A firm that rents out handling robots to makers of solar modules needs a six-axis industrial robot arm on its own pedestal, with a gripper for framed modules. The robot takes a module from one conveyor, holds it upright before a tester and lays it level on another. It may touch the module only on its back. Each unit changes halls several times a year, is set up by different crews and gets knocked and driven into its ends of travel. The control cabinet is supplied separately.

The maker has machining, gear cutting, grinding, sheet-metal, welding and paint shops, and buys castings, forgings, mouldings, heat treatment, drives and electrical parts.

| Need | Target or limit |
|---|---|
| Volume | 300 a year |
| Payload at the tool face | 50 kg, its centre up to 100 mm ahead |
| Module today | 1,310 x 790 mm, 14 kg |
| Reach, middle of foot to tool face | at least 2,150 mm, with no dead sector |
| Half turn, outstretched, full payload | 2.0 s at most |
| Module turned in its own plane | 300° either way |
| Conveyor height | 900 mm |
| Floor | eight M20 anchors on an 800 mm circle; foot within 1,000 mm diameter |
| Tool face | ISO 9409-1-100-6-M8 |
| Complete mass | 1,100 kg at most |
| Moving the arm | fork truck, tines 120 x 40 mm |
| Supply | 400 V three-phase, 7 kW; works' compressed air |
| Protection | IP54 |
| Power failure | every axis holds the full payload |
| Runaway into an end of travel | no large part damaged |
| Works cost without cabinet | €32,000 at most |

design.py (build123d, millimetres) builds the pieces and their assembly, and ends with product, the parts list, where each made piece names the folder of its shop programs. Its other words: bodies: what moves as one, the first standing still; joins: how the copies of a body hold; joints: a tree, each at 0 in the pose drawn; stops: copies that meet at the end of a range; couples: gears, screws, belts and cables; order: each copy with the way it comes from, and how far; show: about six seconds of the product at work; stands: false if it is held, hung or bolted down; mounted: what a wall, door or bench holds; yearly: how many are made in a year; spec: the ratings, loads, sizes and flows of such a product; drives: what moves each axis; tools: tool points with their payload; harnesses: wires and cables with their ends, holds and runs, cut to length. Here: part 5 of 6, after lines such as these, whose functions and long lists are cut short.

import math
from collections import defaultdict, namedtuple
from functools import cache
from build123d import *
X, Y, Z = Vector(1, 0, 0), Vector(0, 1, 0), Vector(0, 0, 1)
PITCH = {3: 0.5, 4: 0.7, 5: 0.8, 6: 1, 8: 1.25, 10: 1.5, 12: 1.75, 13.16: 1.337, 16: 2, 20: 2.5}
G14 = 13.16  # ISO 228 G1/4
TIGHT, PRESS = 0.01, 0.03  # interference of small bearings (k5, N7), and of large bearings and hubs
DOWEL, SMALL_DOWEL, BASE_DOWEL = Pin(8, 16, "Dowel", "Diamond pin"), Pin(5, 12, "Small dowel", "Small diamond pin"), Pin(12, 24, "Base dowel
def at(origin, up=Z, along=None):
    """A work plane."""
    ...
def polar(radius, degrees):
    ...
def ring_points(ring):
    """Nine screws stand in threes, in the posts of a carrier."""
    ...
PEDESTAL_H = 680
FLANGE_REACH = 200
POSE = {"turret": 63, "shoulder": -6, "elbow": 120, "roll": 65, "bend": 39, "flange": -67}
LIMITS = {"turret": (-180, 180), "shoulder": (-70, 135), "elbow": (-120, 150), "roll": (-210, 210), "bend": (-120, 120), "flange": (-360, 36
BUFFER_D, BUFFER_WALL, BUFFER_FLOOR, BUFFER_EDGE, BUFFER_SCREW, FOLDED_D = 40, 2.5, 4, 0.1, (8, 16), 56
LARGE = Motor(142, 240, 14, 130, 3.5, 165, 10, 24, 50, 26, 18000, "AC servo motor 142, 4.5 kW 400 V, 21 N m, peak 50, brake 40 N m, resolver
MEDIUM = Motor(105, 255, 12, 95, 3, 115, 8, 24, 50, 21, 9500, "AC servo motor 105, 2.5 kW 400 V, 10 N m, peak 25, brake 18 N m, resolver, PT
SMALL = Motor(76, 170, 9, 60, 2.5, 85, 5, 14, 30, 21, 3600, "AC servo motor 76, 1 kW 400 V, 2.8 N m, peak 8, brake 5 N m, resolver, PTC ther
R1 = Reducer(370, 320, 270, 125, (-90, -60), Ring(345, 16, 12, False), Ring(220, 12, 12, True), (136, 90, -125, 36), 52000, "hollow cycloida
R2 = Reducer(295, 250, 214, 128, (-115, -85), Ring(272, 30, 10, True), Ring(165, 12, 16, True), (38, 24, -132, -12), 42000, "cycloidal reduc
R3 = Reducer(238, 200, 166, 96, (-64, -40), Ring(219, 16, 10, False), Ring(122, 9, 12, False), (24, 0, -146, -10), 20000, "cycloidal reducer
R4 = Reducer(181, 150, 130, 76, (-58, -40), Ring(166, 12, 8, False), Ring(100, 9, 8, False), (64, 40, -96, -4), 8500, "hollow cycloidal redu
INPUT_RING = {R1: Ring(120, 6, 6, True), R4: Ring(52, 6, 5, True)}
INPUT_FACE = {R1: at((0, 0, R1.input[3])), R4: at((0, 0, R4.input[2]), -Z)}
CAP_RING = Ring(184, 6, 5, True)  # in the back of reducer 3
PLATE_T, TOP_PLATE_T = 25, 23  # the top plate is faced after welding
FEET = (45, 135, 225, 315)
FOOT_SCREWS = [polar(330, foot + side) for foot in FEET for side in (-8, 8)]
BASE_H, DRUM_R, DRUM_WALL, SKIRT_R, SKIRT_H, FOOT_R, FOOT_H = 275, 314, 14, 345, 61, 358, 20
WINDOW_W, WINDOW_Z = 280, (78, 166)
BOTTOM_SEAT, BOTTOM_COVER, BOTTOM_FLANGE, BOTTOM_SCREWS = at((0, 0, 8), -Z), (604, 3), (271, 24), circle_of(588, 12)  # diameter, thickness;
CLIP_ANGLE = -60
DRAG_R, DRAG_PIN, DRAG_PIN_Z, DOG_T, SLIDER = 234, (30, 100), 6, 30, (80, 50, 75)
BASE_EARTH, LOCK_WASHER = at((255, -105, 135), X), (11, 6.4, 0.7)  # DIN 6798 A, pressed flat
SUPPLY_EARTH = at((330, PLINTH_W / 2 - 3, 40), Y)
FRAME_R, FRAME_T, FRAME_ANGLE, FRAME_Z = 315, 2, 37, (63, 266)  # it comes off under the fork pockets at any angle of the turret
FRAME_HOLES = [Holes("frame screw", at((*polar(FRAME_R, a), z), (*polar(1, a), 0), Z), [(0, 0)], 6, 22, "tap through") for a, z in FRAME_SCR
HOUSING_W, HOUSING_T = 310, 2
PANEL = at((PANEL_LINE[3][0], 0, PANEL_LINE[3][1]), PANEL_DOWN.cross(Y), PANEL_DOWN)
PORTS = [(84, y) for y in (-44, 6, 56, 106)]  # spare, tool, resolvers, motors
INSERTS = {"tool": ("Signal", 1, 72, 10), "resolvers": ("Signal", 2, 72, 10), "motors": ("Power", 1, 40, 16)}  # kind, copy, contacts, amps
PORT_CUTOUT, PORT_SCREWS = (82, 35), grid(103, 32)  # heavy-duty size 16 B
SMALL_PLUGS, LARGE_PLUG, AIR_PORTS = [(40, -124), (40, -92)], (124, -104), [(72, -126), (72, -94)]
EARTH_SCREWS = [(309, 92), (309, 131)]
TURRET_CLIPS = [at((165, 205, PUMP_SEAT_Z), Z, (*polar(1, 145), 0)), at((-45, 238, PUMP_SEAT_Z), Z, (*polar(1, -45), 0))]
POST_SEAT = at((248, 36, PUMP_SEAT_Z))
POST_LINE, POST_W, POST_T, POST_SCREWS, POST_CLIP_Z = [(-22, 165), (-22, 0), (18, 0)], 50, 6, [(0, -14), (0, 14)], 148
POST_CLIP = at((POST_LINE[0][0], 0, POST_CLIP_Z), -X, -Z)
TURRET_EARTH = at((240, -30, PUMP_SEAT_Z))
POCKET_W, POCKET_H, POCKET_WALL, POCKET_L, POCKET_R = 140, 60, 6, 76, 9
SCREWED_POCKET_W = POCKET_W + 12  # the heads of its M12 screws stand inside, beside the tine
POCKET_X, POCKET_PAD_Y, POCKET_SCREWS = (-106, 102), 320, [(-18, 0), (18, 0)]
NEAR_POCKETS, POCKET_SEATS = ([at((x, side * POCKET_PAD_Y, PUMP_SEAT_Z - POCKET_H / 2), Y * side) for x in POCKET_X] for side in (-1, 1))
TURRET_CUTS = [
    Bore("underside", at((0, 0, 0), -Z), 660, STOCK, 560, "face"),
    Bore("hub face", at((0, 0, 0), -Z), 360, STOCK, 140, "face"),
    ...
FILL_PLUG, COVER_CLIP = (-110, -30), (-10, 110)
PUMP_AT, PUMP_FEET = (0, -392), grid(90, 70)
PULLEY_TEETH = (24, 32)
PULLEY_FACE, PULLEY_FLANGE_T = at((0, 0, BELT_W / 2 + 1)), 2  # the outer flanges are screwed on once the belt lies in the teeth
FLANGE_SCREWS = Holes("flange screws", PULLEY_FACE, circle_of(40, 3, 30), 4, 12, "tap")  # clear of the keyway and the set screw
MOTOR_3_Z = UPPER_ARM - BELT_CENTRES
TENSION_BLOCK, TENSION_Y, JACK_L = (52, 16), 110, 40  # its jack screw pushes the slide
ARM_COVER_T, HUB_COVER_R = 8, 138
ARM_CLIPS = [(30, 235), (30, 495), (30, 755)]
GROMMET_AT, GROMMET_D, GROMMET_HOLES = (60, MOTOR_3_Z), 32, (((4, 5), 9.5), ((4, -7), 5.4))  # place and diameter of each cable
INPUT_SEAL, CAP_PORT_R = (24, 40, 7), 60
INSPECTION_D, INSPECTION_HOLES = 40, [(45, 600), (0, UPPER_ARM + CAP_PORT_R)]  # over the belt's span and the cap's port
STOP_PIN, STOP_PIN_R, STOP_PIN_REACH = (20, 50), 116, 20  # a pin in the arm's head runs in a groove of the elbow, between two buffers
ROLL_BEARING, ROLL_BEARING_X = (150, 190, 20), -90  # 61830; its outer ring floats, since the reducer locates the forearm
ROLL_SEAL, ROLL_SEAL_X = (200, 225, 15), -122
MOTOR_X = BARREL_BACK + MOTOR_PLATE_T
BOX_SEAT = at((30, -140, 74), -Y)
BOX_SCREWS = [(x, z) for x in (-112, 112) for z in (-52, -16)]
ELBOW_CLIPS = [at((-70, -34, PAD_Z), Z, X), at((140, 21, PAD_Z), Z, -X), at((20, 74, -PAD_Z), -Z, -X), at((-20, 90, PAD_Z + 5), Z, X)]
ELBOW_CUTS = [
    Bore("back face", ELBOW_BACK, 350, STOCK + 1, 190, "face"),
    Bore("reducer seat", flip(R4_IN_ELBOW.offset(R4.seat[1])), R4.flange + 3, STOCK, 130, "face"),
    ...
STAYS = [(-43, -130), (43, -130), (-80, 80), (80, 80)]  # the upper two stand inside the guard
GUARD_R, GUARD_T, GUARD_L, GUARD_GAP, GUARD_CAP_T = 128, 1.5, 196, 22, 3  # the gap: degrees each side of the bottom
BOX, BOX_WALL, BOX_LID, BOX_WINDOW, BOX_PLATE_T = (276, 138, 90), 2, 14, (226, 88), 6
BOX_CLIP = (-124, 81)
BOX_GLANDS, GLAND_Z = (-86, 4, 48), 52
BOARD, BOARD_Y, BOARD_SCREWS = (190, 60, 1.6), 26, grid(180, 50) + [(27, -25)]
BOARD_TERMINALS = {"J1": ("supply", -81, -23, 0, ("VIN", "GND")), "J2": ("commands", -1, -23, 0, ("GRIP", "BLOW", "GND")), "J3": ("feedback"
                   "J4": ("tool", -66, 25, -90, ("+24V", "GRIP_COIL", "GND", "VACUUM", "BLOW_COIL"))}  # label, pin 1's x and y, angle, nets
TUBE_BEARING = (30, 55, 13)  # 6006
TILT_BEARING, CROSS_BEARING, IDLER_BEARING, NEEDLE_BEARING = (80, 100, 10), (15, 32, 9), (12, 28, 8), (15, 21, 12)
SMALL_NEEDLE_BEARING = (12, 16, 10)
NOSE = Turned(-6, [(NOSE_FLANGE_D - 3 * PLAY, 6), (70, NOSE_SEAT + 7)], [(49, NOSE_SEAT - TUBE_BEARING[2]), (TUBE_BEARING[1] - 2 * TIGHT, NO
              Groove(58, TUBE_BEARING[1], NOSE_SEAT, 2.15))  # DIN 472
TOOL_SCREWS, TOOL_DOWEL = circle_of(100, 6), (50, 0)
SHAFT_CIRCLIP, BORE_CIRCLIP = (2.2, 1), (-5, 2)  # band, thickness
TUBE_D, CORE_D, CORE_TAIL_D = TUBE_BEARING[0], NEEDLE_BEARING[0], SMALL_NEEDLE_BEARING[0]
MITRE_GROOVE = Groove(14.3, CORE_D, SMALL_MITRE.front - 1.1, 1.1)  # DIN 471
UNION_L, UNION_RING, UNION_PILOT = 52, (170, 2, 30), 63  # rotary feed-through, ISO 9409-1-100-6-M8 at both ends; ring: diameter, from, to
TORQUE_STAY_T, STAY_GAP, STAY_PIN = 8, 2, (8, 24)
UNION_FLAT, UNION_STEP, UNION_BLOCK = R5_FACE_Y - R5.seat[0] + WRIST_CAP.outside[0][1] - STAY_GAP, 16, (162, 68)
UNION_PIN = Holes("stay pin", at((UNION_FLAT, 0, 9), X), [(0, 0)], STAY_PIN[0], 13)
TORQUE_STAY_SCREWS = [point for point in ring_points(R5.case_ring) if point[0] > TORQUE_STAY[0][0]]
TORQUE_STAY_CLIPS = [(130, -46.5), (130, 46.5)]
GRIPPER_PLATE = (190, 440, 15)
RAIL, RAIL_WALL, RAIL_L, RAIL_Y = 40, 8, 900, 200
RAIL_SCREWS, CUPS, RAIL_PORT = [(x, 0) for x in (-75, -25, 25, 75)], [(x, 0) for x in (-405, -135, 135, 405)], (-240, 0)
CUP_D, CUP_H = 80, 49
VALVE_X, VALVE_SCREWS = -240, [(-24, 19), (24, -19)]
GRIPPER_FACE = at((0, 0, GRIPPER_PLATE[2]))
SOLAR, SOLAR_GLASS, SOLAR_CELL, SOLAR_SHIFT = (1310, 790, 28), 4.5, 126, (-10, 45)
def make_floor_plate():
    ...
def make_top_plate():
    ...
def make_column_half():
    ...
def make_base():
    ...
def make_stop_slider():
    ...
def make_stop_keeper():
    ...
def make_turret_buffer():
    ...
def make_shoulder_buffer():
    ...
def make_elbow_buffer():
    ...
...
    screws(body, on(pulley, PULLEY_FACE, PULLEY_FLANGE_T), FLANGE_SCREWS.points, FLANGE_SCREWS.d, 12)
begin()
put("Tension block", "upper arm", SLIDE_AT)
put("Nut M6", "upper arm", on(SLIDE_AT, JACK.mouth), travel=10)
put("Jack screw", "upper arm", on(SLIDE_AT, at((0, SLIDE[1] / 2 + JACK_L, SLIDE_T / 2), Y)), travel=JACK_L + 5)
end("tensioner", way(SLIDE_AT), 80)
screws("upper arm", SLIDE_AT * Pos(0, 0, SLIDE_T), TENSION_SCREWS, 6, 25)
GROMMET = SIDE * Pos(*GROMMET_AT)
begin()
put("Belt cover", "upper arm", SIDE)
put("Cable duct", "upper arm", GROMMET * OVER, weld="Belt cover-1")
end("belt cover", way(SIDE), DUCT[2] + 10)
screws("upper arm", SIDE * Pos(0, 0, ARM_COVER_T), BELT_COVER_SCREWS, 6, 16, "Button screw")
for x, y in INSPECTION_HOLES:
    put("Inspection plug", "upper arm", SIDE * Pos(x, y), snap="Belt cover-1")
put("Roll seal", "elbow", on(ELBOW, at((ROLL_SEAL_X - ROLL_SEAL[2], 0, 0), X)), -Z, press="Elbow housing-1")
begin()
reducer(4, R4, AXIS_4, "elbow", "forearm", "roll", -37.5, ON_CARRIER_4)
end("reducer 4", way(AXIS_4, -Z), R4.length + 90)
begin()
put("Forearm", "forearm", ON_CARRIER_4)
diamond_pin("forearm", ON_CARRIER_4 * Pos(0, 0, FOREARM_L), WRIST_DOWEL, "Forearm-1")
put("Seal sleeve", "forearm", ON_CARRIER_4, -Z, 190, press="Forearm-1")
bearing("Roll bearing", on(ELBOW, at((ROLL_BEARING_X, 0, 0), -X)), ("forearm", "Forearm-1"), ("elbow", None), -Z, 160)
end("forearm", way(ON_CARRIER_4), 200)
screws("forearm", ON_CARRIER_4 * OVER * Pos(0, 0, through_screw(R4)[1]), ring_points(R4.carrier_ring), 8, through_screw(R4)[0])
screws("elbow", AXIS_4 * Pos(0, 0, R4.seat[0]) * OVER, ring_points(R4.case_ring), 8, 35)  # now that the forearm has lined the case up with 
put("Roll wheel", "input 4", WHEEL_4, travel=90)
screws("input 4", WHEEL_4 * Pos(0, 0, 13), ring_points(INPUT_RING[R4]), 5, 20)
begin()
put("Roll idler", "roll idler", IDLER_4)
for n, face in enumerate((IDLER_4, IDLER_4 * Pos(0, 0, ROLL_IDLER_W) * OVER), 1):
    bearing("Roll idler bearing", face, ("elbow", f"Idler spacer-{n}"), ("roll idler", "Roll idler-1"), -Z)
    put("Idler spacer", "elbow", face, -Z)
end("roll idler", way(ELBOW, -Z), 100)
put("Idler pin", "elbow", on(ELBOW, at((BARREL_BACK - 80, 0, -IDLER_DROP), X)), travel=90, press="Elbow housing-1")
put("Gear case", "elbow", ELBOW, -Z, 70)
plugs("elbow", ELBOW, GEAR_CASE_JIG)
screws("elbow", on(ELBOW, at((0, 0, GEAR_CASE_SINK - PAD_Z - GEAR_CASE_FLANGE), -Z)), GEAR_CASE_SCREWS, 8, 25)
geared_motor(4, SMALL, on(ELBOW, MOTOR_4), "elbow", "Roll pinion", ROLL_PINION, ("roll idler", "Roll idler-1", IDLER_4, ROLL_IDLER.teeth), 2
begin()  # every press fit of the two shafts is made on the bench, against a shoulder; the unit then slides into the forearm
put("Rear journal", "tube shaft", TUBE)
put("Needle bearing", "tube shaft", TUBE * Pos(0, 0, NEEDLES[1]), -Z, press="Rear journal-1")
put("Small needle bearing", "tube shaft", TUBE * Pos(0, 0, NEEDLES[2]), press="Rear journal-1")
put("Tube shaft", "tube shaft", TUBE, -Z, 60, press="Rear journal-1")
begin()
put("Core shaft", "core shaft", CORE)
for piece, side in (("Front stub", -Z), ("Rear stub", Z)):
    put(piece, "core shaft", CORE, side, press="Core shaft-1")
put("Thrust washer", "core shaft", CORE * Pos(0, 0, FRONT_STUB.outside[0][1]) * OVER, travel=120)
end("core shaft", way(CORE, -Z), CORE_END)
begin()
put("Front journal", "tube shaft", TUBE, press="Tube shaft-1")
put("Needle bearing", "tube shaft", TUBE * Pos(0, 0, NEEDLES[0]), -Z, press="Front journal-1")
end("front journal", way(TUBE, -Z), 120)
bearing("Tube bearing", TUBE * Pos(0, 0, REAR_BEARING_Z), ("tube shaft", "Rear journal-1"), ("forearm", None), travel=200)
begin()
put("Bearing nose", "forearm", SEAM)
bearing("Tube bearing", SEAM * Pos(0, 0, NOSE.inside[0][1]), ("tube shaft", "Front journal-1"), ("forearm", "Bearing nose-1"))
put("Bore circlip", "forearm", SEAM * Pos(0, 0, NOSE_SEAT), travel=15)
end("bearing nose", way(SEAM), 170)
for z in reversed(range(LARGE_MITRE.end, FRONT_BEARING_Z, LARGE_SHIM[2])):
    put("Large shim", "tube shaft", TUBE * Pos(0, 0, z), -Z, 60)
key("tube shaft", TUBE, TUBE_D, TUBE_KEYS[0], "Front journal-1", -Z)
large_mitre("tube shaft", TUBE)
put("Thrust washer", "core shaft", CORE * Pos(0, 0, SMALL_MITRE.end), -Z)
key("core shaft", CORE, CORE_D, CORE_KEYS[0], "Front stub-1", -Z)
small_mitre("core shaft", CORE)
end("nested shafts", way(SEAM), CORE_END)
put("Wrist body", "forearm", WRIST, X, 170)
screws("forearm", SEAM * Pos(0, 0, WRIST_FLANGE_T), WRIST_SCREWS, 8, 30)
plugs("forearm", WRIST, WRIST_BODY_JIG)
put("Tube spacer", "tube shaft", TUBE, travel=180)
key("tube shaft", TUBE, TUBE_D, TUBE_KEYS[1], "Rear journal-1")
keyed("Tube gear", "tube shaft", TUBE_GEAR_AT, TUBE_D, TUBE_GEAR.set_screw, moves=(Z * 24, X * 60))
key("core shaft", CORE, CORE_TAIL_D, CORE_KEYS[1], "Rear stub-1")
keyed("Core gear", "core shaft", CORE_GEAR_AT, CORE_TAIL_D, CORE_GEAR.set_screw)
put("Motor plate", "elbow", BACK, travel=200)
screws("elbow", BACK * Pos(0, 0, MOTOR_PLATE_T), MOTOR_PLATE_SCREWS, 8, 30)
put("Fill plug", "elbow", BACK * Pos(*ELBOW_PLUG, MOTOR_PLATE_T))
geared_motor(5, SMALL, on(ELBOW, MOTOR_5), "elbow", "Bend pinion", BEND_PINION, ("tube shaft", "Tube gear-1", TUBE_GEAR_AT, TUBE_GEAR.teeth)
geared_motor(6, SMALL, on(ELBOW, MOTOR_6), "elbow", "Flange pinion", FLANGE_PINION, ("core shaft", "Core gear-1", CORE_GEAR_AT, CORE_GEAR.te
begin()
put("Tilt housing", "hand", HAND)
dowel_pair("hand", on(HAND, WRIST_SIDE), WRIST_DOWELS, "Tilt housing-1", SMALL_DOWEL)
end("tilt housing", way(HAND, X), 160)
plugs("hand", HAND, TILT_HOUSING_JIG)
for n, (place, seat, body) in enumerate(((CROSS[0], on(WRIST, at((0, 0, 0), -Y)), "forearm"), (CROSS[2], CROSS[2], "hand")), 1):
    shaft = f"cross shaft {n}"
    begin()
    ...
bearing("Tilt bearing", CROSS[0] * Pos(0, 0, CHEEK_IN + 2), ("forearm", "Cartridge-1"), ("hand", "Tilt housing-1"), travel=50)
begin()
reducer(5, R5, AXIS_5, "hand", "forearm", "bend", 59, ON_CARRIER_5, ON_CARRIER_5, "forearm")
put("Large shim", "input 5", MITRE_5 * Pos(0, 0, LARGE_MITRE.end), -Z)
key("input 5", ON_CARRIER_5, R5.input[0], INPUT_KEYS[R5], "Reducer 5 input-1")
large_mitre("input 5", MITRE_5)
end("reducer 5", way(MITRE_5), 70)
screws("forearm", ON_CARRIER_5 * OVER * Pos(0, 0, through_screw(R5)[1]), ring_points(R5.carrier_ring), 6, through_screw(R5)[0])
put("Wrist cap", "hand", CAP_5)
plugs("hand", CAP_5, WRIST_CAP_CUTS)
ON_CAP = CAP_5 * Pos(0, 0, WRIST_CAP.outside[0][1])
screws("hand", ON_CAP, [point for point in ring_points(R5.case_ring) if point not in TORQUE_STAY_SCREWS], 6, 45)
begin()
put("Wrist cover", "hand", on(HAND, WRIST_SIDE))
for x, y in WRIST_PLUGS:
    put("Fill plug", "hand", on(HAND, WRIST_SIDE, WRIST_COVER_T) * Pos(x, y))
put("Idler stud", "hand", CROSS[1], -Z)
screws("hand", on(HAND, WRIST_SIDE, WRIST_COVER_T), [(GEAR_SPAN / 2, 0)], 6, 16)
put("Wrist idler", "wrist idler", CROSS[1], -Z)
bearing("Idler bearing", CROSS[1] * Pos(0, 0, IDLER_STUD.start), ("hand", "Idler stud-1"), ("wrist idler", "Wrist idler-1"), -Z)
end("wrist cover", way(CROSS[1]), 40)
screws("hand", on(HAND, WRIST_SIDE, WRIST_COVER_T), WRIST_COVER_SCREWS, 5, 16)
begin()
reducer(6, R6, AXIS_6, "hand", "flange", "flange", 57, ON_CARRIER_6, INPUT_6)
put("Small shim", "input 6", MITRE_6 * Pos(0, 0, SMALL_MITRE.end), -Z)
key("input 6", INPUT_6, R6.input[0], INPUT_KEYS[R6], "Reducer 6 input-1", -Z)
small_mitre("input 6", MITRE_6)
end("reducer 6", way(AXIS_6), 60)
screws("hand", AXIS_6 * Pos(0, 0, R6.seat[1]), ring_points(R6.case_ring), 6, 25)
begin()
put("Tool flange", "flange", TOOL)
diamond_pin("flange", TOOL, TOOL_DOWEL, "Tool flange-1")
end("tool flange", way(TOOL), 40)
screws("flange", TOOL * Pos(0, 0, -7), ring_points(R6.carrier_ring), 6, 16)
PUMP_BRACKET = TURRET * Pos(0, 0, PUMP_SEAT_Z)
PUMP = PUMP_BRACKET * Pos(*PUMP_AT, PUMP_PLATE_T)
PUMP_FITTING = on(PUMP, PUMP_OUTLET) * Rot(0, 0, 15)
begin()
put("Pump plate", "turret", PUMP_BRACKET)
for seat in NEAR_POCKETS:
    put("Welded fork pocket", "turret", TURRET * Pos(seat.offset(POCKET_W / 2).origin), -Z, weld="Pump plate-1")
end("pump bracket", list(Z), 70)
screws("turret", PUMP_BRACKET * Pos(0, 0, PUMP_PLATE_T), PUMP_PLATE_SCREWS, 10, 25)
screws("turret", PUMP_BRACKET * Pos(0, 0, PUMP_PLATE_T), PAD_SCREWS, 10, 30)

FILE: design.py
for seat in POCKET_SEATS:
    put("Fork pocket", "turret", TURRET * Pos(seat.offset(SCREWED_POCKET_W / 2).origin) * Rot(0, 0, 180), -Y)
    step(fit("Cap screw M12x25", "turret", *(on(TURRET, seat, POCKET_WALL) * Pos(x, y) for x, y in POCKET_SCREWS)), list(Y), SCREWED_POCKET_W + 25)
step(fit("Vacuum pump", "turret", PUMP) + fit("Pump regulator", "turret", PUMP), list(Z), 40)
screws("turret", PUMP_BRACKET * Pos(*PUMP_AT) * OVER, PUMP_FEET, 6, 20)
put("Pump fitting", "turret", PUMP_FITTING, travel=15)
BOX_AT = on(ELBOW, BOX_SEAT, BOX_PLATE_T)
put("Box plate", "elbow", on(ELBOW, BOX_SEAT))
put("Box", "elbow", BOX_AT)
screws("elbow", BOX_AT * Pos(0, 0, BOX_WALL), BOX_SCREWS, 6, 20)
put("Tool board", "elbow", BOX_AT * Pos(0, BOARD_Y, 40), travel=60)
screws("elbow", BOX_AT * Pos(0, BOARD_Y, 40 + BOARD[2]), BOARD_SCREWS, 3, 8)
GLANDS = [on(BOX_AT, at((x, -BOX[1] / 2, GLAND_Z), -Y)) for x in BOX_GLANDS]
step(fit("Box gland", "elbow", *GLANDS), way(GLANDS[0]), 15)
TOOL_PORT = on(BOX_AT, TOOL_SOCKET)
put("Tool socket", "elbow", TOOL_PORT, travel=20)
put("Tool plug", "elbow", TOOL_PORT, travel=20, snap="Tool socket-1")  # locked by the socket's clip
HOLDS |= {name: clip("turret", on(TURRET, seat), bore) for name, seat, bore in zip(("deck", "shoulder"), TURRET_CLIPS, (31, 48))}
TURRET_EARTH_SCREW = earth_screw("turret", on(TURRET, TURRET_EARTH))
POST = on(TURRET, POST_SEAT)
put("Cable post", "turret", POST, travel=200)
screws("turret", POST * Pos(0, 0, POST_T), POST_SCREWS, 6, 16)
HOLDS |= {"post": clip("turret", on(POST, POST_CLIP), 36), "cover": clip("turret", COVER_1 * Pos(*COVER_CLIP) * Rot(0, 0, 180), 16)}
HOLDS |= {f"arm {k + 1}": clip("upper arm", SIDE * Pos(x, z, ARM_COVER_T) * Rot(0, 0, 90), 48) for k, (x, z) in enumerate(ARM_CLIPS)}
HOLDS |= {name: clip("elbow", on(ELBOW, seat), bore) for name, seat, bore in zip(("elbow", "top", "under", "hub"), ELBOW_CLIPS, (48, 13, 16, 16))}
HOLDS["hose"] = clip("elbow", on(ELBOW, BOX_SEAT) * Pos(*BOX_CLIP) * OVER, 31)
GUARD_AT = on(ELBOW, at((MOTOR_X, 0, 0), X))
step(fit("Guard stay", "elbow", *(GUARD_AT * Pos(x, y) for x, y in STAYS)), way(GUARD_AT), 20)

# ---------------------------------------------------------------- gripper
UNION, GRIPPER = on(HAND, at((FLANGE_REACH, 0, 0), X)), TOOL * Pos(0, 0, UNION_L)
begin()
step(fit("Feed-through stator", "hand", UNION) + fit("Feed-through rotor", "flange", TOOL), way(TOOL), 40)
put("Stay pin", "hand", on(UNION, UNION_PIN.mouth, -UNION_PIN.depth), press="Feed-through stator-1")
diamond_pin("flange", GRIPPER, TOOL_DOWEL, "Feed-through rotor-1")
end("feed-through", way(TOOL), 40)
put("Torque stay", "hand", ON_CAP)
ON_STAY = ON_CAP * Pos(0, 0, TORQUE_STAY_T)
screws("hand", ON_STAY, TORQUE_STAY_SCREWS, 6, 55)
HOLDS |= {name: clip("hand", ON_STAY * Pos(*point) * Rot(0, 0, turn), 31) for name, point, turn in zip(("tool hose", "tool cable"), TORQUE_STAY_CLIPS, (0, 180))}
RAILS = [GRIPPER * Pos(0, y, -RAIL / 2) for y in (-RAIL_Y, RAIL_Y)]
VALVE = GRIPPER * Pos(VALVE_X, 0) * OVER
begin()
put("Gripper plate", "flange", GRIPPER)
for rail in RAILS:
    name = put("Gripper rail", "flange", rail, -Z)
    screws("flange", rail * Pos(0, 0, RAIL / 2 + GRIPPER_PLATE[2]), RAIL_SCREWS, 5, 25)
    put("Rail fitting", "flange", rail * OVER * Pos(*RAIL_PORT, RAIL / 2), travel=15)
    for side in (-1, 1):
        put("Rail plug", "flange", on(rail, at((side * RAIL_L / 2, 0, 0), X * side)), glue=name)
    cups = [rail * Pos(x, y, RAIL / 2) for x, y in CUPS]
    step(fit("Cup stem", "flange", *cups) + fit("Suction cup", "flange", *cups), way(rail), 15)
put("Vacuum valve", "flange", VALVE)
screws("flange", VALVE * Pos(0, 0, 36), VALVE_SCREWS, 6, 50)
end("gripper", way(TOOL), 40)
WIRED_AFTER = screws("flange", on(GRIPPER, GRIPPER_FACE), TOOL_SCREWS, 8, 80)[-1]

# ---------------------------------------------------------------- what is closed once the harness is in
put("Grommet", "upper arm", GROMMET, snap="Belt cover-1")
put("Harness seal", "turret", COVER_1, press="Guard tube-1")
begin()
put("Bottom cover", "base", on(BASE, BOTTOM_SEAT))
put("Bottom gasket", "base", on(BASE, BOTTOM_SEAT), -Z, glue="Bottom cover-1")
end("bottom cover", list(-Z), 40)
screws("base", on(BASE, BOTTOM_SEAT, BOTTOM_COVER[1]), BOTTOM_SCREWS, 6, 10, "Button screw")
begin()
put("Connector frame", "base", BASE)
put("Connector panel", "base", BASE, X, weld="Connector frame-1")

for piece, y, side in (("Connector side", HOUSING_T - HOUSING_W / 2, Z), ("Plain connector side", HOUSING_W / 2, -Z)):
    JOINS.append([put(piece, "base", on(BASE, Plane.XZ, -y), side, weld="Connector panel-1"), "Connector frame-1", "weld"])
put("Frame gasket", "base", BASE, -X, glue="Connector frame-1")
EARTH = on(BASE, at((EARTH_SCREWS[0][0], HOUSING_T - HOUSING_W / 2, (EARTH_SCREWS[0][1] + EARTH_SCREWS[1][1]) / 2), Y))
put_along("Earth bar", "base", EARTH, Z * 30, Y * (EARTH.position.Z - PEDESTAL_H - sum(WINDOW_Z) / 2), X * -120)  # through the frame's window
screws("base", on(BASE, Plane.XZ, HOUSING_W / 2), EARTH_SCREWS, 6, 10, "Button screw")
FACE = on(BASE, PANEL)


def panel_nuts(piece, points):
    """A row of nuts, put on through the frame's window."""
    places = [FACE * Pos(x, y, -HOUSING_T) * OVER for x, y in points]
    off = Vector(way(FACE, -Z)) * 18
    level = Z * (PEDESTAL_H + sum(WINDOW_Z) / 2 - (places[0].position + off).Z)
    STEPS[-1].append({"put": fit(piece, "base", *places), "path": [list(off), list(level), way(BASE, -X * 220)]})


for piece, port in zip(["Port cover", *(f"{kind} socket" for kind, *_ in INSERTS.values())], PORTS):
    put(piece, "base", FACE * Pos(*port))
    screws("base", FACE * Pos(*port, 4), PORT_SCREWS, 4, 12)
    for x, y in PORT_SCREWS[:2]:
        panel_nuts("Nut M4", [(port[0] + x, port[1] + y), (port[0] + x, port[1] - y)])
for piece, nut, points in (("Small blind plug", "Lock nut M16", SMALL_PLUGS), ("Air coupling", "Lock nut M16", AIR_PORTS), ("Large blind plug", "Lock nut M50", [LARGE_PLUG])):
    step(fit(piece, "base", *(FACE * Pos(*p) for p in points)), way(FACE), 20)
    panel_nuts(nut, points)
put("Blanking plug", "base", FACE * Pos(*AIR_PORTS[0], 23), press="Air coupling-1")
end("connector housing", way(BASE, X), 100)
for holes in FRAME_HOLES:
    screws("base", on(BASE, holes.mouth, FRAME_T), [(0, 0)], 6, 16, "Button screw")

begin()
put("Motor guard", "elbow", GUARD_AT * Rot(0, 0, 90))
put("Guard cap", "elbow", GUARD_AT * Pos(0, 0, GUARD_L), weld="Motor guard-1")
end("guard", way(GUARD_AT), 210)
screws("elbow", GUARD_AT * Pos(0, 0, GUARD_L + GUARD_CAP_T), STAYS, 6, 10)
LID_AT = BOX_AT * Pos(0, 0, BOX[2] - BOX_LID)
step(fit("Box lid", "elbow", LID_AT) + fit("Box window", "elbow", LID_AT), way(LID_AT), 30)
JOINS.append(["Box lid-1", "Box-1", "snap"])
screws("elbow", LID_AT * Pos(0, 0, BOX_LID - 4), LID_SCREWS, 4, 20)
end("arm", list(Z), 60)
for k, (x, y) in enumerate(FOOT_SCREWS):
    put_along("Cap screw M16x40", "base", BASE * Pos(x, y, FOOT_H), Z * 45, Vector(*polar(150, FEET[k // 2])))
for (kind, copy, *_), port in zip(INSERTS.values(), PORTS[1:]):
    put(f"{kind} hood", "base", FACE * Pos(*port), snap=f"{kind} socket-{copy}")  # locked by the socket's two levers
HELD = RAILS[0] * Pos(SOLAR_SHIFT[0], RAIL_Y + SOLAR_SHIFT[1], RAIL / 2 + CUP_H)
step([copy for part in ("frame", "laminate", "cells") for copy in fit(f"Solar {part}", "flange", HELD)], way(TOOL), 60)
JOINS += [["Solar laminate-1", f"Suction cup-{k + 1}", "rests"] for k in range(2 * len(CUPS))]  # held by vacuum


# ================================================================ wiring
# Supplies, all from the controller's cabinet, whose two-channel stop circuit cuts the drives and lets the brakes close:
#   400 V three-phase from six servo drives: motors 1 and 2, 10 A (peak 25); motor 3, 6 A (15); motors 4 to 6, 2.5 A (7.5); socket "motors", cables p1 to p6
#   24 V from the safe brake outputs: 1 A at most to each brake, two cores of its motor's cable
#   400 V three-phase from a contactor and a motor breaker: vacuum pump, 1.1 A; socket "motors"
#   7 V from each drive's feedback input: resolver and winding sensor; socket "resolvers", cables r1 to r6
#   24 V, 1 A: tool board, which drives both coils of the vacuum valve through the slip ring and returns the vacuum switch; socket "tool"
#   Earth: 10 mm2 from the cabinet to the screw on the base's plinth; a core in the cable of each motor and of the pump; a core to the leading contact of
#   socket "motors", and 4 mm2 from there over the earth bar to the base's own lug and to the turret
#   Air: the pump sucks through the 8 mm hose, feed-through, valve and hollow rails; the works' air blows off through the 6 mm hose
POWER = {LARGE: ("2.5", 12, 10, 1), MEDIUM: ("1", 9.5, 6, 0.8), SMALL: ("0.5", 7.5, 2.5, 0.5)}  # mm2, diameter, motor and brake amps
AXIS_MOTORS = (LARGE, LARGE, MEDIUM, SMALL, SMALL, SMALL)
PHASES = (("U", "brown"), ("V", "black"), ("W", "grey"), ("PE", "green-yellow"))
BRAKE = (("BRAKE+", "red"), ("BRAKE-", "blue"))
# Contacts for U, V, W, earth, brake + and brake - in the standard 5 + PE inserts, whose earth contact leads and is bonded to the shell
POWER_PINS = {"M23 6": ("1", "2", "6", "PE", "4", "5"), "M17 6": ("1", "2", "3", "PE", "4", "5")}
RESOLVER = tuple(zip(("REF+", "REF-", "SIN+", "SIN-", "COS+", "COS-", "PTC+", "PTC-"), ("white", "brown", "green", "yellow", "grey", "pink", "blue", "red")))


def cable(kind, d, start, first, finish, cores, pins=None):
    """pins: at the finish, where they aren't counted from 1."""
    return {"kind": kind, "d": d, "from": start, "to": finish, "cores": [[net, str(first + k), pins[k] if pins else str(1 + k), colour, amps] for k, (net, colour, amps) in enumerate(cores)]}


def hose(kind, d, start, finish):
    return {"kind": kind, "d": d, "from": start, "to": finish}


def terminal_cores(reference):
    return [(net, colour, 0.4) for net, colour in zip(BOARD_TERMINALS[reference][4], ("brown", "white", "blue", "black", "grey"))]


def outlet(copy, kind, place, point, direction=Z, **more):
    return {"on": copy, "by": kind, "at": spot(place, point), "out": way(place, direction), **more}


def led(frame, *points):
    return [spot(frame, point) for point in points]


CABLES = []
for n, size in enumerate(AXIS_MOTORS, 1):
    section, d, amps, brake_amps = POWER[size]
    cores = [("PE" if net == "PE" else f"M{n}_{net}", colour, 0 if net == "PE" else amps) for net, colour in PHASES] + [(f"M{n}_{net}", colour, brake_amps) for net, colour in BRAKE]
    CABLES += [cable(f"6x{section} screened torsion robot cable 600 V", d, "motors", 6 * n - 5, f"p{n}", cores, POWER_PINS[MOTOR_ENDS[f"p{n}"]["by"]]),
               cable("8x0.14 screened robot cable, twisted pairs", 5.4, "resolvers", 8 * n - 7, f"r{n}", [(f"R{n}_{net}", colour, 0.05) for net, colour in RESOLVER])]
CABLES += [cable("4x0.5 robot cable 600 V", 6.5, "motors", 37, "pump", [("PE", colour, 0) if net == "PE" else (f"PUMP_{net}", colour, 1.1) for net, colour in PHASES]),
           cable("2x0.5 green robot cable", 5, "tool", 1, "J1", terminal_cores("J1")), cable("3x0.34 grey robot cable", 5, "tool", 3, "J2", terminal_cores("J2")),
           cable("2x0.5 robot cable", 5, "tool", 6, "J3", terminal_cores("J3")), cable("5x0.5 robot cable", 6.5, "plug", 1, "slip ring", terminal_cores("J4")),
           hose("blue PU hose 6x4", 6, "air", "blow"), hose("blue PU hose 8x6", 8, "suction", "vacuum")]

ENDS = {**MOTOR_ENDS,
        **{name: outlet("Connector panel-1", f"heavy-duty {ways}", FACE, (*port, -16), -Z, drawn=f"{kind} socket-{copy}", amps=amps, fitted_in_place=True, keyed="coding pins")
           for (name, (kind, copy, ways, amps)), port in zip(INSERTS.items(), PORTS[1:])},
        **{reference: {"board": "Tool board-1", "ref": reference, "out": way(BOX_AT, -Y)} for reference in ("J1", "J2", "J3")},
        "air": outlet("Air coupling-2", "fitting", FACE, (*AIR_PORTS[1], -10), -Z),
        "bond": outlet("Earth bar-1", "screw", EARTH, (0, 29, 8)),
        "turret": outlet(TURRET_EARTH_SCREW, "ring M6", on(TURRET, TURRET_EARTH), (0, 0, 0), Vector(0, -1, 0), row=list(Z)),
        "pump": outlet("Vacuum pump-1", "lead", PUMP, PUMP_GLAND, -Z),
        "suction": outlet("Pump fitting-1", "fitting", PUMP_FITTING, (56, 0, 36), X),
        "plug": outlet("Tool socket-1", "heavy-duty 8", TOOL_PORT, (52, 0, 38), X, drawn="Tool plug-1", amps=10),
        **{name: outlet("Feed-through stator-1", kind, UNION, (UNION_BLOCK[0] - 10.5, y, UNION_STEP), -Z)
           for name, kind, y in (("slip ring", "M12 5", -19), ("vacuum", "fitting", 13), ("blow", "fitting", 25))}}
HOLDS["axis 1"] = {"by": "Harness seal-1", "after": "Harness seal-1", "at": spot(COVER_1, (0, 0, -9)), "along": list(Z)}
HOLDS["fork"] = {"at": spot(ELBOW, (20, -122, 80)), "along": way(ELBOW, Vector(0, -0.26, -0.97))}
for name, (point, _) in zip(("p3", "r3"), GROMMET_HOLES):
    HOLDS[f"grommet {name}"] = {"by": "Grommet-1", "after": "Grommet-1", "at": spot(GROMMET, (*point, ARM_COVER_T / 2)), "along": way(SIDE, -Z)}
SPIRAL = [(45, 208, 32), (90, 200, 28), (135, 190, 28), (180, 175, 28), (225, 160, 28), (270, 145, 28), (315, 125, 30), (355, 88, 48), (385, 32, 98)]  # degrees from the clip, radius, height
CONDUIT, TOOL_CONDUIT = "conduit 36", "conduit 23"
RUNS = [
    *({"via": [name, length, "base"], "cover": "ties"} for name, length in (("tool", 410), ("resolvers", 440), ("motors", 475))), ["air", 380, "base"], ["bond", 280, "base"],
    ["post", 235, *led(TURRET, (208, -25, 130), (222, -80, 95), (238, -80, 60)), "turret"],
    # A spiral that lies greased on the bottom cover and rises through axis 1; it takes the turn by winding and by twist (130 degrees a metre at most). Clamped untwisted at the middle of the turret's range
    {"via": ["base", 1430, *led(BASE, *((*polar(r, CLIP_ANGLE - turn), z) for turn, r, z in SPIRAL), (0, 0, 200)), "axis 1"], "cover": "braid"},
    {"via": ["axis 1", 485, *led(TURRET, (5, 0, 230), (102, 0, 325), (200, 0, 240)), "post"], "cover": "braid"},
    *(["post", 315, *led(TURRET, (185, -25, 125), (140, y / 2 - 12, 116), (92, y + 8, 165)), name] for name, y in (("p1", -135), ("r1", -105))),
    ["post", 310, *led(TURRET, (175, 45, 122), (90, 88, 110)), "cover"],
    *(["cover", 555, *led(TURRET, (-100, 50, 125), (-115, -70, 215), (-140, -150, 255 + z), (-195, -168, 262 + z)), name] for name, z in (("p2", -12), ("r2", 12))),
    ["post", 755, *led(TURRET, (210, -60, 125), (205, -205, 165), (175, -320, 100), (120, -450, 66), (20, -470, 52)), "pump"],
    {"via": ["suction", 720, *led(TURRET, (205, -335, 232), (262, -200, 185), (285, -20, 150), (245, 105, 90)), "deck"], "cover": "green spiral"},
    {"via": ["post", 275, *led(TURRET, (204, 30, 115), (190, 115, 76)), "deck", 192, "shoulder"], "cover": "braid"},
    {"via": ["shoulder", 850, *led(TURRET, (-150, 420, 110), (-300, 520, 200), (-370, 450, 300), (-345, 345, 385)), "arm 1", 260, "arm 2", 260, "arm 3",
             1090, *led(ELBOW, (-50, 390, 10), (-180, 445, 5), (-325, 360, -25), (-365, 220, 0), (-270, 125, 110), (-170, 25, 158)), "elbow"],
     "cover": CONDUIT},  # the elbow's loop ends on top of the housing and stands a little above the forearm
    *(["arm 1", 200, *led(SIDE, (20, MOTOR_3_Z - 5, 68)), f"grommet {name}", 238, *led(GROMMET, (*point, -60)), name] for name, (point, _) in zip(("p3", "r3"), GROMMET_HOLES)),
    ["elbow", 218, "top"], *(["top", 165, *led(ELBOW, (205, y, 146), (245, 1.5 * y, 124)), name] for name, y in (("p5", 6), ("r5", -6))),
    {"via": ["elbow", 280, *led(ELBOW, (20, 10, 155), (62, 58, 152), (25, 108, 148)), "hub", 500, *led(ELBOW, (-115, 118, 105), (-156, 122, 0), (-112, 112, -108)), "under"], "cover": "ties"},
    *(["under", 295, *led(ELBOW, (130, 104, -172), (215, 72, z)), name] for name, z in (("p4", -212), ("r4", -192))),
    *(["under", 345, *led(ELBOW, (130, 108, -162), (205, 70, -156), (238, 26 + y, -142)), name] for name, y in (("p6", -8), ("r6", 2))),
    ["elbow", 220, *led(ELBOW, (0, -30, 152), (20, -90, 125)), "fork"],
    *(["fork", 315, *led(BOX_AT, (0.6 * x, -75, -10), (0.85 * x, -112, -2), (x, -130, 26), (x, -95, GLAND_Z), (x, -60, GLAND_Z)), name] for name, x in zip(("J1", "J2", "J3"), BOX_GLANDS)),
    ["elbow", 250, *led(ELBOW, (-15, -25, 165), (0, -70, 158), (-35, -118, 140)), "hose"],
    {"via": ["hose", 1800, [-490, -145, 2105], [-517, -170, 1980], [-498, -185, 1770], [-505, -190, 1655], [-547, -200, 1560], [-647, -215, 1477], [-760, -225, 1440], [-880, -220, 1445],
             [-990, -200, 1490], [-1060, -180, 1640], [-1130, -130, 1780], [-1220, -85, 1790], "tool hose"], "cover": TOOL_CONDUIT},
    {"via": ["plug", 2600, [-405, -182, 1990], [-439, -190, 1830], [-475, -190, 1655], [-512, -195, 1515], [-537, -200, 1320], [-583, -205, 1125], [-658, -210, 1030], [-748, -215, 1000],
             [-842, -220, 1025], [-929, -230, 1100], [-980, -240, 1205], [-1008, -255, 1360], [-1050, -245, 1590], [-1120, -180, 1760], [-1200, -120, 1785], "tool cable"],
     "cover": TOOL_CONDUIT},  # the two loops hang unstrapped
    ["tool hose", 87, "vacuum"], ["tool hose", 87, "blow"], ["tool cable", 47, "slip ring"]]
HARNESSES = [{"name": "Arm", "after": WIRED_AFTER, "ends": ENDS, "holds": HOLDS, "runs": RUNS, "cables": CABLES, "wires": [["PE", "bond.1", "turret.1", "4 mm2 green-yellow flex"]]},
             {"name": "Tool socket", "after": WIRED_AFTER, "runs": [["J4", 60, "socket"]],
              "ends": {"J4": {"board": "Tool board-1", "ref": "J4", "out": way(BOX_AT, -X)}, "socket": outlet("Tool socket-1", "lead", TOOL_PORT, (0, 0, -12), -Z)},
              "wires": [[net, f"J4.{k}", f"socket.{k}", f"0.34 mm2 {colour}", amps] for k, (net, colour, amps) in enumerate(terminal_cores("J4"), 1)]}]
for name, y, kind, length, lead in (("Valve lead", 15, "M12 5", 109, cable("5x0.34 cable", 5, "rotor", 1, "valve", terminal_cores("J4"))),
                                    ("Blow-off hose", 0, "fitting", 147, hose("blue PU hose 6x4", 6, "rotor", "valve")),
                                    ("Suction hose", -12, "fitting", 148, hose("blue PU hose 8x6", 8, "rotor", "valve"))):
    HARNESSES.append({"name": name, "after": WIRED_AFTER, "runs": [["rotor", length, "valve"]], "cables": [lead],
                      "ends": {"rotor": outlet("Feed-through rotor-1", "lead" if "cores" in lead else kind, VALVE, (-VALVE_X - 62.5, y, 10), -X),
                               "valve": outlet("Vacuum valve-1", kind, VALVE, (32, y, 10), X)}})
for k, side in enumerate((1, -1)):
    HARNESSES.append({"name": f"Rail hose {k + 1}", "after": WIRED_AFTER, "runs": [["valve", 280, *led(VALVE, (0, side * RAIL_Y / 2, 120)), "rail"]],
                      "cables": [hose("blue PU hose 8x6", 8, "valve", "rail")],
                      "ends": {"valve": outlet("Vacuum valve-1", "fitting", VALVE, (0, side * 12, 36)),
                               "rail": outlet(f"Rail fitting-{k + 1}", "fitting", RAILS[k], (*RAIL_PORT, -RAIL / 2 - 18), -Z)}})


HARNESSES.append({"name": "Earth", "after": "Lock nut M50-1", "runs": [["socket", 305, "bar in"]], "wires": [["PE", "socket.1", "bar in.1", "4 mm2 green-yellow"]],
                  "ends": {"socket": outlet("Power socket-1", "screw", FACE, (PORTS[3][0] - 34, PORTS[3][1], -16), -Z), "bar in": outlet("Earth bar-1", "screw", EARTH, (0, -8, 8))}})
HARNESSES.append({"name": "Base earth", "after": WIRED_AFTER, "runs": [["bar out", 150, "lug"]], "wires": [["PE", "bar out.1", "lug.1", "4 mm2 green-yellow"]],
                  "ends": {"bar out": outlet("Earth bar-1", "screw", EARTH, (0, 8, 8)), "lug": outlet(EARTH_SCREW, "ring M6", on(BASE, BASE_EARTH), (0, 0, 0), X, row=way(BASE, X))}})


def to_cabinet(name, start, y, length, points, cables):
    """A lead that falls from the connector panel into the floor duct."""
    floor = {"by": "open", "at": spot(BASE, (points[-1][0], y, 12 - PEDESTAL_H)), "out": list(Z)}
    HARNESSES.append({"name": name, "ends": {"robot": start, "floor": floor}, "runs": [["robot", length, *led(BASE, *((x, y, z) for x, z in points)), "floor"]], "cables": cables})

for k, (name, kinds) in enumerate((("tool", [("2x1.5 green cable", 8, 2), ("5x1 grey cable", 10, 5)]), ("resolvers", [("48x0.14 screened grey cable, twisted pairs", 16, 48)]),
                                   ("motors", [("41x0.5 screened grey cable 600 V", 20, 40)])), 1):
    cores, leads, first = [(net, colour + " 2.5 mm2" * (inner["cores"][0][4] > 5 and "BRAKE" not in net), amps)
                           for inner in CABLES if inner["from"] == name for net, _, _, colour, amps in inner["cores"]], [], 0
    for kind, d, count in kinds:
        leads.append(cable(kind, d, "robot", first + 1, "floor", cores[first:first + count]))
        first += count
    for core in (core for lead in leads for core in lead["cores"]):
        core[2] = core[1]
    kind, copy, ways, amps = INSERTS[name]
    if name == "motors":
        leads[0]["cores"].append(["PE", "PE", "PE", "green-yellow 4 mm2", 0])
        ways += 1  # the leading earth contact, beside the numbered ones
    gland = on(FACE * Pos(*PORTS[k]), HOOD_EXIT)
    hood = outlet(f"{kind} socket-{copy}", f"heavy-duty {ways}", gland, (0, 0, 26), drawn=f"{kind} hood-{copy}", amps=amps, fitted_in_place=True, keyed="coding pins")
    to_cabinet(f"Lead for {name}", hood, PORTS[k][1], 810, [(480, 20), (440, -170), (440, -400), (480, -600)], leads)
to_cabinet("Air supply", outlet("Air coupling-2", "fitting", FACE, (*AIR_PORTS[1], 23)), AIR_PORTS[1][1], 940, [(480, 175), (520, 60), (530, -125), (530, -400)], [hose("yellow PU hose 12x8", 12, "robot", "floor")])
EARTH_DROP = (400, SUPPLY_EARTH.origin.Y + 6)
HARNESSES.append({"name": "Supply earth", "wires": [["PE", "floor.1", "robot.1", "10 mm2 green-yellow flex"]],
                  "runs": [["robot", 790, *led(BASE, (*EARTH_DROP, -20), (*EARTH_DROP, -400)), "floor"]],
                  "ends": {"robot": outlet(SUPPLY_EARTH_SCREW, "ring M6", on(BASE, SUPPLY_EARTH), (0, 0, 0), X, row=way(on(BASE, SUPPLY_EARTH))),
                           "floor": {"by": "open", "at": spot(BASE, (470, EARTH_DROP[1], 12 - PEDESTAL_H)), "out": list(Z)}}})


# ================================================================ the product
RED, BLACK, GREY = "#dc1e14 paint", "#1c1c1e paint", "#3b4148 paint"
PUMP_NAME = "rotary vane vacuum pump 10 m3/h, 400 V 370 W"
UNION_NAME = "rotary feed-through with slip ring for a robot flange, 2 air ways, 5 contacts 2 A, M12"
CUP_NAME = "bellows suction cup 80 mm, 1.5 folds, nitrile, G1/4 male, 170 N"


def made(folder, material, finish, **more):
    return {"folder": folder, "material": material, "finish": finish, **more}


def bought(name, material, finish, grams=None, **more):
    return {"bought": name, "material": material, "finish": finish, **({"grams": round(grams)} if grams else {}), **more}


def female(size, depth, points=((0, 0),), mouth=Plane.XY, pitch=None):
    return [{"male": False, "d": size, "pitch": pitch or PITCH[size], "from": spot(mouth.location, (x, y, 0)), "to": spot(mouth.location, (x, y, -depth))} for x, y in points]


def male(size, length, pitch=None):
    return [{**female(size, length, pitch=pitch)[0], "male": True}]


def set_screw_thread(hole):
    return female(hole.d, hole.depth - 1, mouth=hole.mouth)


def pulley_part(k):
    name = f"timing pulley HTD 8M, {PULLEY_TEETH[k]} teeth, 30 mm belt, one flange, bore 24, keyway, three M4 in the open face"
    return bought(name, "steel", "blackened steel", threads=set_screw_thread(hub_thread(PULLEY_R[k], 24, 0)) + female(FLANGE_SCREWS.d, FLANGE_SCREWS.depth, FLANGE_SCREWS.points, PULLEY_FACE))


def motor_part(size, part):
    material, finish, share = {"case": ("aluminium", "#242426 paint", 0.2), "stator": ("copper", "copper", 0.42), "rotor": ("steel", "bright steel", 0.23),
                               "brake": ("steel", "blackened steel", 0.12), "resolver": ("steel", "zinc steel", 0.02), "socket": ("zinc", "nickel", 0.005),
                               "cover screw": ("steel", "zinc steel", 0)}[part]
    return bought(size.label, material, finish, share * size.grams)


def reducer_part(unit, part):
    shares = ({"case": 0.32, "carrier": 0.39, "bearing": 0.025, "disc": 0.08} if unit in MAIN_REDUCERS else
              {"case": 0.34, "carrier": 0.56, "bearing": 0.025} if unit in MAIN_BEARINGS else {"case": 0.39, "carrier": 0.56})
    entry, ring = bought(unit.label, "alloy steel", "grey steel" if part == "case" else "bright steel", shares.get(part, 0) * unit.grams), unit.carrier_ring
    if part == "case" and unit.case_ring.tapped:
        entry["threads"] = female(unit.case_ring.screw, unit.seat[1] - unit.seat[0], ring_points(unit.case_ring), at((0, 0, unit.seat[1])))
    if part == "case" and unit is R3:
        entry["threads"] = female(CAP_RING.screw, 10, ring_points(CAP_RING), at((0, 0, -unit.length), -Z))
    if part == "carrier" and ring.tapped:
        entry["threads"] = female(ring.screw, 1.7 * ring.screw, ring_points(ring))
    if part == "input" and unit in INPUT_RING:
        entry["threads"] = female(INPUT_RING[unit].screw, 13, ring_points(INPUT_RING[unit]), INPUT_FACE[unit])
    return entry


def axis(name, parent, child, place, direction):
    return {"name": name, "type": "hinge", "on": parent, "moves": child, "at": spot(place), "axis": way(place, direction), "range": [limit - POSE[name] for limit in LIMITS[name]]}


def drive(joint, motor, copy, rated, peak, speed, **more):
    return {"joint": joint, "by": [f"{motor} motor stator-{copy}", f"{motor} motor rotor-{copy}"], "rated": rated, "peak": peak, "speed": speed, "brake": True, **more}


def copies(name, piece):
    return [place * piece for place in PLACES[name]]


BOX_THREADS = (female(4, 14, LID_SCREWS, at((0, 0, BOX[2] - BOX_LID))) + female(3, 10, BOARD_SCREWS, at((0, BOARD_Y, 40))) + female(20, 7, mouth=TOOL_SOCKET, pitch=1.5)
               + female(16, 7, [(x, 0) for x in BOX_GLANDS], at((0, -BOX[1] / 2, GLAND_Z), -Y), 1.5))

if __name__ == "__main__":
    assembly = Compound(children=[
        *copies("Floor plate", make_floor_plate()),  # Floor plate
        *copies("Column half", make_column_half()),  # Column half
        *copies("Top plate", make_top_plate()),  # Top plate
        *copies("Anchor", make_hex_fitting(20, PLATE_T, 30, 18, 8, 20)),  # Anchor
        *copies("Base dowel", make_pin(BASE_DOWEL.d, BASE_DOWEL.length)),  # Base dowel
        *copies("Base diamond pin", make_diamond_pin(BASE_DOWEL.d, BASE_DOWEL.length)),  # Base diamond pin
        *copies("Base", make_base()),  # Base
        *copies("Grease plug", make_grease_plug()),  # Grease plug
        *copies("Deck plug", make_grease_plug()),  # Deck plug
        *copies("P-clip 36 mm", make_p_clip(36)),  # P-clip 36 mm
        *copies("Cap screw M6x10", make_cap_screw(6, 10)),  # Cap screw M6x10
        *copies("Earth lock washer", make_sleeve(*LOCK_WASHER[:2], 0, LOCK_WASHER[2])),  # Earth lock washer
        *copies("Earth screw", make_cap_screw(6, 10)),  # Earth screw
        *copies("Cap screw M16x40", make_cap_screw(16, 40)),  # Cap screw M16x40
        *copies("Turret buffer", make_turret_buffer()),  # Turret buffer
        *copies("Cap screw M8x16", make_cap_screw(*BUFFER_SCREW)),  # Cap screw M8x16
        *copies("Stop slider", make_stop_slider()),  # Stop slider
        *copies("Drag pin", make_pin(*DRAG_PIN, 2 * TIGHT)),  # Drag pin
        *copies("Stop keeper", make_stop_keeper()),  # Stop keeper
        *copies("Countersunk screw M8x30", make_countersunk_screw(8, 30)),  # Countersunk screw M8x30
        *copies("Reducer 1 case", make_reducer_case(R1)),  # Reducer 1 case
        *copies("Reducer 1 carrier", make_reducer_carrier(R1)),  # Reducer 1 carrier
        *copies("Reducer 1 input", make_reducer_input(R1)),  # Reducer 1 input
        *copies("Reducer 1 main bearing", make_reducer_bearing(R1)),  # Reducer 1 main bearing
        *copies("Reducer 1 disc", make_reducer_disc(R1)),  # Reducer 1 disc
        *copies("Reducer 1 crank", make_reducer_crank(R1)),  # Reducer 1 crank
        *copies("Cap screw M12x50", make_cap_screw(12, 50)),  # Cap screw M12x50
        *copies("Turret", make_turret()),  # Turret
        *copies("Cap screw M12x45", make_cap_screw(12, 45)),  # Cap screw M12x45
        *copies("Turret wheel", make_turret_wheel()),  # Turret wheel
        *copies("Cap screw M6x40", make_cap_screw(6, 40)),  # Cap screw M6x40
        *copies("Tube seal", make_lip_seal(80, 100, 10)),  # Tube seal
        *copies("Dowel", make_pin(DOWEL.d, DOWEL.length)),  # Dowel
        *copies("Diamond pin", make_diamond_pin(DOWEL.d, DOWEL.length)),  # Diamond pin
        *copies("Gear cover", make_gear_cover()),  # Gear cover
        *copies("Cap screw M8x30", make_cap_screw(8, 30)),  # Cap screw M8x30
        *copies("Guard tube", make_guard_tube()),  # Guard tube
        *copies("Fill plug", make_hex_fitting(G14, 8, 19, 6)),  # Fill plug
        *copies("Large motor case", make_motor_case(LARGE)),  # Large motor case
        *copies("Large motor stator", make_motor_stator(LARGE)),  # Large motor stator
        *copies("Large motor brake", make_motor_brake(LARGE)),  # Large motor brake
        *copies("Large motor resolver", make_motor_resolver(LARGE)),  # Large motor resolver
        *copies("Large motor socket", make_motor_socket(LARGE)),  # Large motor socket
        *copies("Large motor cover screw", make_motor_screw(LARGE)),  # Large motor cover screw
        *copies("Large motor rotor", make_motor_rotor(LARGE)),  # Large motor rotor
        *copies("Turret pinion", make_turret_pinion()),  # Turret pinion
        *copies("Set screw", make_set_screw()),  # Set screw
        *copies("Cap screw M10x25", make_cap_screw(10, 25)),  # Cap screw M10x25
        *copies("Reducer 2 case", make_reducer_case(R2)),  # Reducer 2 case
        *copies("Reducer 2 carrier", make_reducer_carrier(R2)),  # Reducer 2 carrier
        *copies("Reducer 2 input", make_reducer_input(R2)),  # Reducer 2 input
        *copies("Reducer 2 main bearing", make_reducer_bearing(R2)),  # Reducer 2 main bearing
        *copies("Reducer 2 disc", make_reducer_disc(R2)),  # Reducer 2 disc
        *copies("Reducer 2 crank", make_reducer_crank(R2)),  # Reducer 2 crank
        *copies("Cap screw M10x50", make_cap_screw(10, 50)),  # Cap screw M10x50
        *copies("Cap screw M10x30", make_cap_screw(10, 30)),  # Cap screw M10x30
        *copies("Stop block", make_stop_block()),  # Stop block
        *copies("Cap screw M16x70", make_cap_screw(16, 70)),  # Cap screw M16x70
        *copies("Upper arm", make_upper_arm()),  # Upper arm
        *copies("Cap screw M16x50", make_cap_screw(16, 50)),  # Cap screw M16x50
        *copies("Shoulder buffer", make_shoulder_buffer()),  # Shoulder buffer
        *copies("Hub cover", make_hub_cover()),  # Hub cover
        *copies("Button screw M6x16", make_button_screw(6, 16)),  # Button screw M6x16
        *copies("Reducer 3 case", make_reducer_case(R3)),  # Reducer 3 case
        *copies("Reducer 3 carrier", make_reducer_carrier(R3)),  # Reducer 3 carrier
        *copies("Reducer 3 input", make_reducer_input(R3)),  # Reducer 3 input
        *copies("Reducer 3 main bearing", make_reducer_bearing(R3)),  # Reducer 3 main bearing
        *copies("Reducer 3 disc", make_reducer_disc(R3)),  # Reducer 3 disc
        *copies("Reducer 3 crank", make_reducer_crank(R3)),  # Reducer 3 crank
        *copies("Stop pin", make_pin(*STOP_PIN, 2 * TIGHT)),  # Stop pin
        *copies("Elbow housing", make_elbow_housing()),  # Elbow housing
        *copies("Elbow buffer", make_elbow_buffer()),  # Elbow buffer
        *copies("Cap screw M12x110", make_cap_screw(12, 110)),  # Cap screw M12x110
        *copies("Reducer cap", make_reducer_cap()),  # Reducer cap
        *copies("Input seal", make_lip_seal(*INPUT_SEAL)),  # Input seal
        *copies("Pulley key", make_key(R3.input[0])),  # Pulley key

        *copies("Reducer pulley", make_pulley(1)),  # Reducer pulley
        *copies("Motor slide", make_motor_slide()),  # Motor slide
        *copies("Medium motor case", make_motor_case(MEDIUM)),  # Medium motor case
        *copies("Medium motor stator", make_motor_stator(MEDIUM)),  # Medium motor stator
        *copies("Medium motor brake", make_motor_brake(MEDIUM)),  # Medium motor brake
        *copies("Medium motor resolver", make_motor_resolver(MEDIUM)),  # Medium motor resolver
        *copies("Medium motor socket", make_motor_socket(MEDIUM)),  # Medium motor socket
        *copies("Medium motor cover screw", make_motor_screw(MEDIUM)),  # Medium motor cover screw
        *copies("Medium motor rotor", make_motor_rotor(MEDIUM)),  # Medium motor rotor
        *copies("Cap screw M8x20", make_cap_screw(8, 20)),  # Cap screw M8x20
        *copies("Motor pulley", make_pulley(0)),  # Motor pulley
        *copies("Cap screw M8x25", make_cap_screw(8, 25)),  # Cap screw M8x25
        *copies("Belt", make_belt()),  # Belt
        *copies("Motor pulley flange", make_motor_pulley_flange()),  # Motor pulley flange
        *copies("Reducer pulley flange", make_reducer_pulley_flange()),  # Reducer pulley flange
        *copies("Tension block", make_tension_block()),  # Tension block
        *copies("Nut M6", make_hex_fitting(6, 0, 10, 5.2, bore=6)),  # Nut M6
        *copies("Jack screw", make_hex_fitting(6, JACK_L, 10, 4)),  # Jack screw
        *copies("Belt cover", make_belt_cover()),  # Belt cover
        *copies("Cable duct", make_cable_duct()),  # Cable duct
        *copies("Grommet", make_grommet(GROMMET_D, GROMMET_HOLES)),  # Grommet
        *copies("Inspection plug", make_grommet(INSPECTION_D)),  # Inspection plug
        *copies("Roll bearing inner ring", make_inner_ring(ROLL_BEARING)),  # Roll bearing inner ring
        *copies("Roll bearing outer ring", make_outer_ring(ROLL_BEARING)),  # Roll bearing outer ring
        *copies("Roll seal", make_lip_seal(*ROLL_SEAL)),  # Roll seal
        *copies("Reducer 4 case", make_reducer_case(R4)),  # Reducer 4 case
        *copies("Reducer 4 carrier", make_reducer_carrier(R4)),  # Reducer 4 carrier
        *copies("Reducer 4 input", make_reducer_input(R4)),  # Reducer 4 input
        *copies("Forearm", make_forearm()),  # Forearm
        *copies("Seal sleeve", make_seal_sleeve()),  # Seal sleeve
        *copies("Tube bearing inner ring", make_inner_ring(TUBE_BEARING)),  # Tube bearing inner ring
        *copies("Tube bearing outer ring", make_outer_ring(TUBE_BEARING)),  # Tube bearing outer ring
        *copies("Cap screw M8x80", make_cap_screw(8, 80)),  # Cap screw M8x80
        *copies("Cap screw M8x35", make_cap_screw(8, 35)),  # Cap screw M8x35
        *copies("Roll wheel", make_roll_wheel()),  # Roll wheel
        *copies("Cap screw M5x20", make_cap_screw(5, 20)),  # Cap screw M5x20
        *copies("Roll idler", make_roll_idler()),  # Roll idler
        *copies("Roll idler bearing inner ring", make_inner_ring(CROSS_BEARING)),  # Roll idler bearing inner ring
        *copies("Roll idler bearing outer ring", make_outer_ring(CROSS_BEARING)),  # Roll idler bearing outer ring
        *copies("Idler bearing inner ring", make_inner_ring(IDLER_BEARING)),  # Idler bearing inner ring
        *copies("Idler bearing outer ring", make_outer_ring(IDLER_BEARING)),  # Idler bearing outer ring
        *copies("Idler spacer", make_idler_spacer()),  # Idler spacer
        *copies("Idler pin", make_idler_pin()),  # Idler pin
        *copies("Gear case", make_gear_case()),  # Gear case
        *copies("Small motor case", make_motor_case(SMALL)),  # Small motor case
        *copies("Small motor stator", make_motor_stator(SMALL)),  # Small motor stator
        *copies("Small motor brake", make_motor_brake(SMALL)),  # Small motor brake
        *copies("Small motor resolver", make_motor_resolver(SMALL)),  # Small motor resolver
        *copies("Small motor socket", make_motor_socket(SMALL)),  # Small motor socket
        *copies("Small motor cover screw", make_motor_screw(SMALL)),  # Small motor cover screw
        *copies("Small motor rotor", make_motor_rotor(SMALL)),  # Small motor rotor
        *copies("Roll pinion", make_roll_pinion()),  # Roll pinion
        *copies("Bearing nose", make_bearing_nose()),  # Bearing nose
        *copies("Tube shaft", make_tube_shaft()),  # Tube shaft
        *copies("Front journal", make_front_journal()),  # Front journal
        *copies("Rear journal", make_rear_journal()),  # Rear journal
        *copies("Needle bearing", make_needle_bearing(*NEEDLE_BEARING)),  # Needle bearing
        *copies("Small needle bearing", make_needle_bearing(*SMALL_NEEDLE_BEARING)),  # Small needle bearing
        *copies("Core shaft", make_core_shaft()),  # Core shaft
        *copies("Front stub", make_front_stub()),  # Front stub
        *copies("Rear stub", make_rear_stub()),  # Rear stub
        *copies("Tube spacer", make_tube_spacer()),  # Tube spacer
        *copies("Key", make_key(CORE_D)),  # Key
        *copies("Small key", make_key(CORE_TAIL_D)),  # Small key
        *copies("Large key", make_key(TUBE_D)),  # Large key
        *copies("Bore circlip", make_circlip(NOSE.groove, *BORE_CIRCLIP)),  # Bore circlip
        *copies("Shaft circlip", make_circlip(MITRE_GROOVE, *SHAFT_CIRCLIP)),  # Shaft circlip
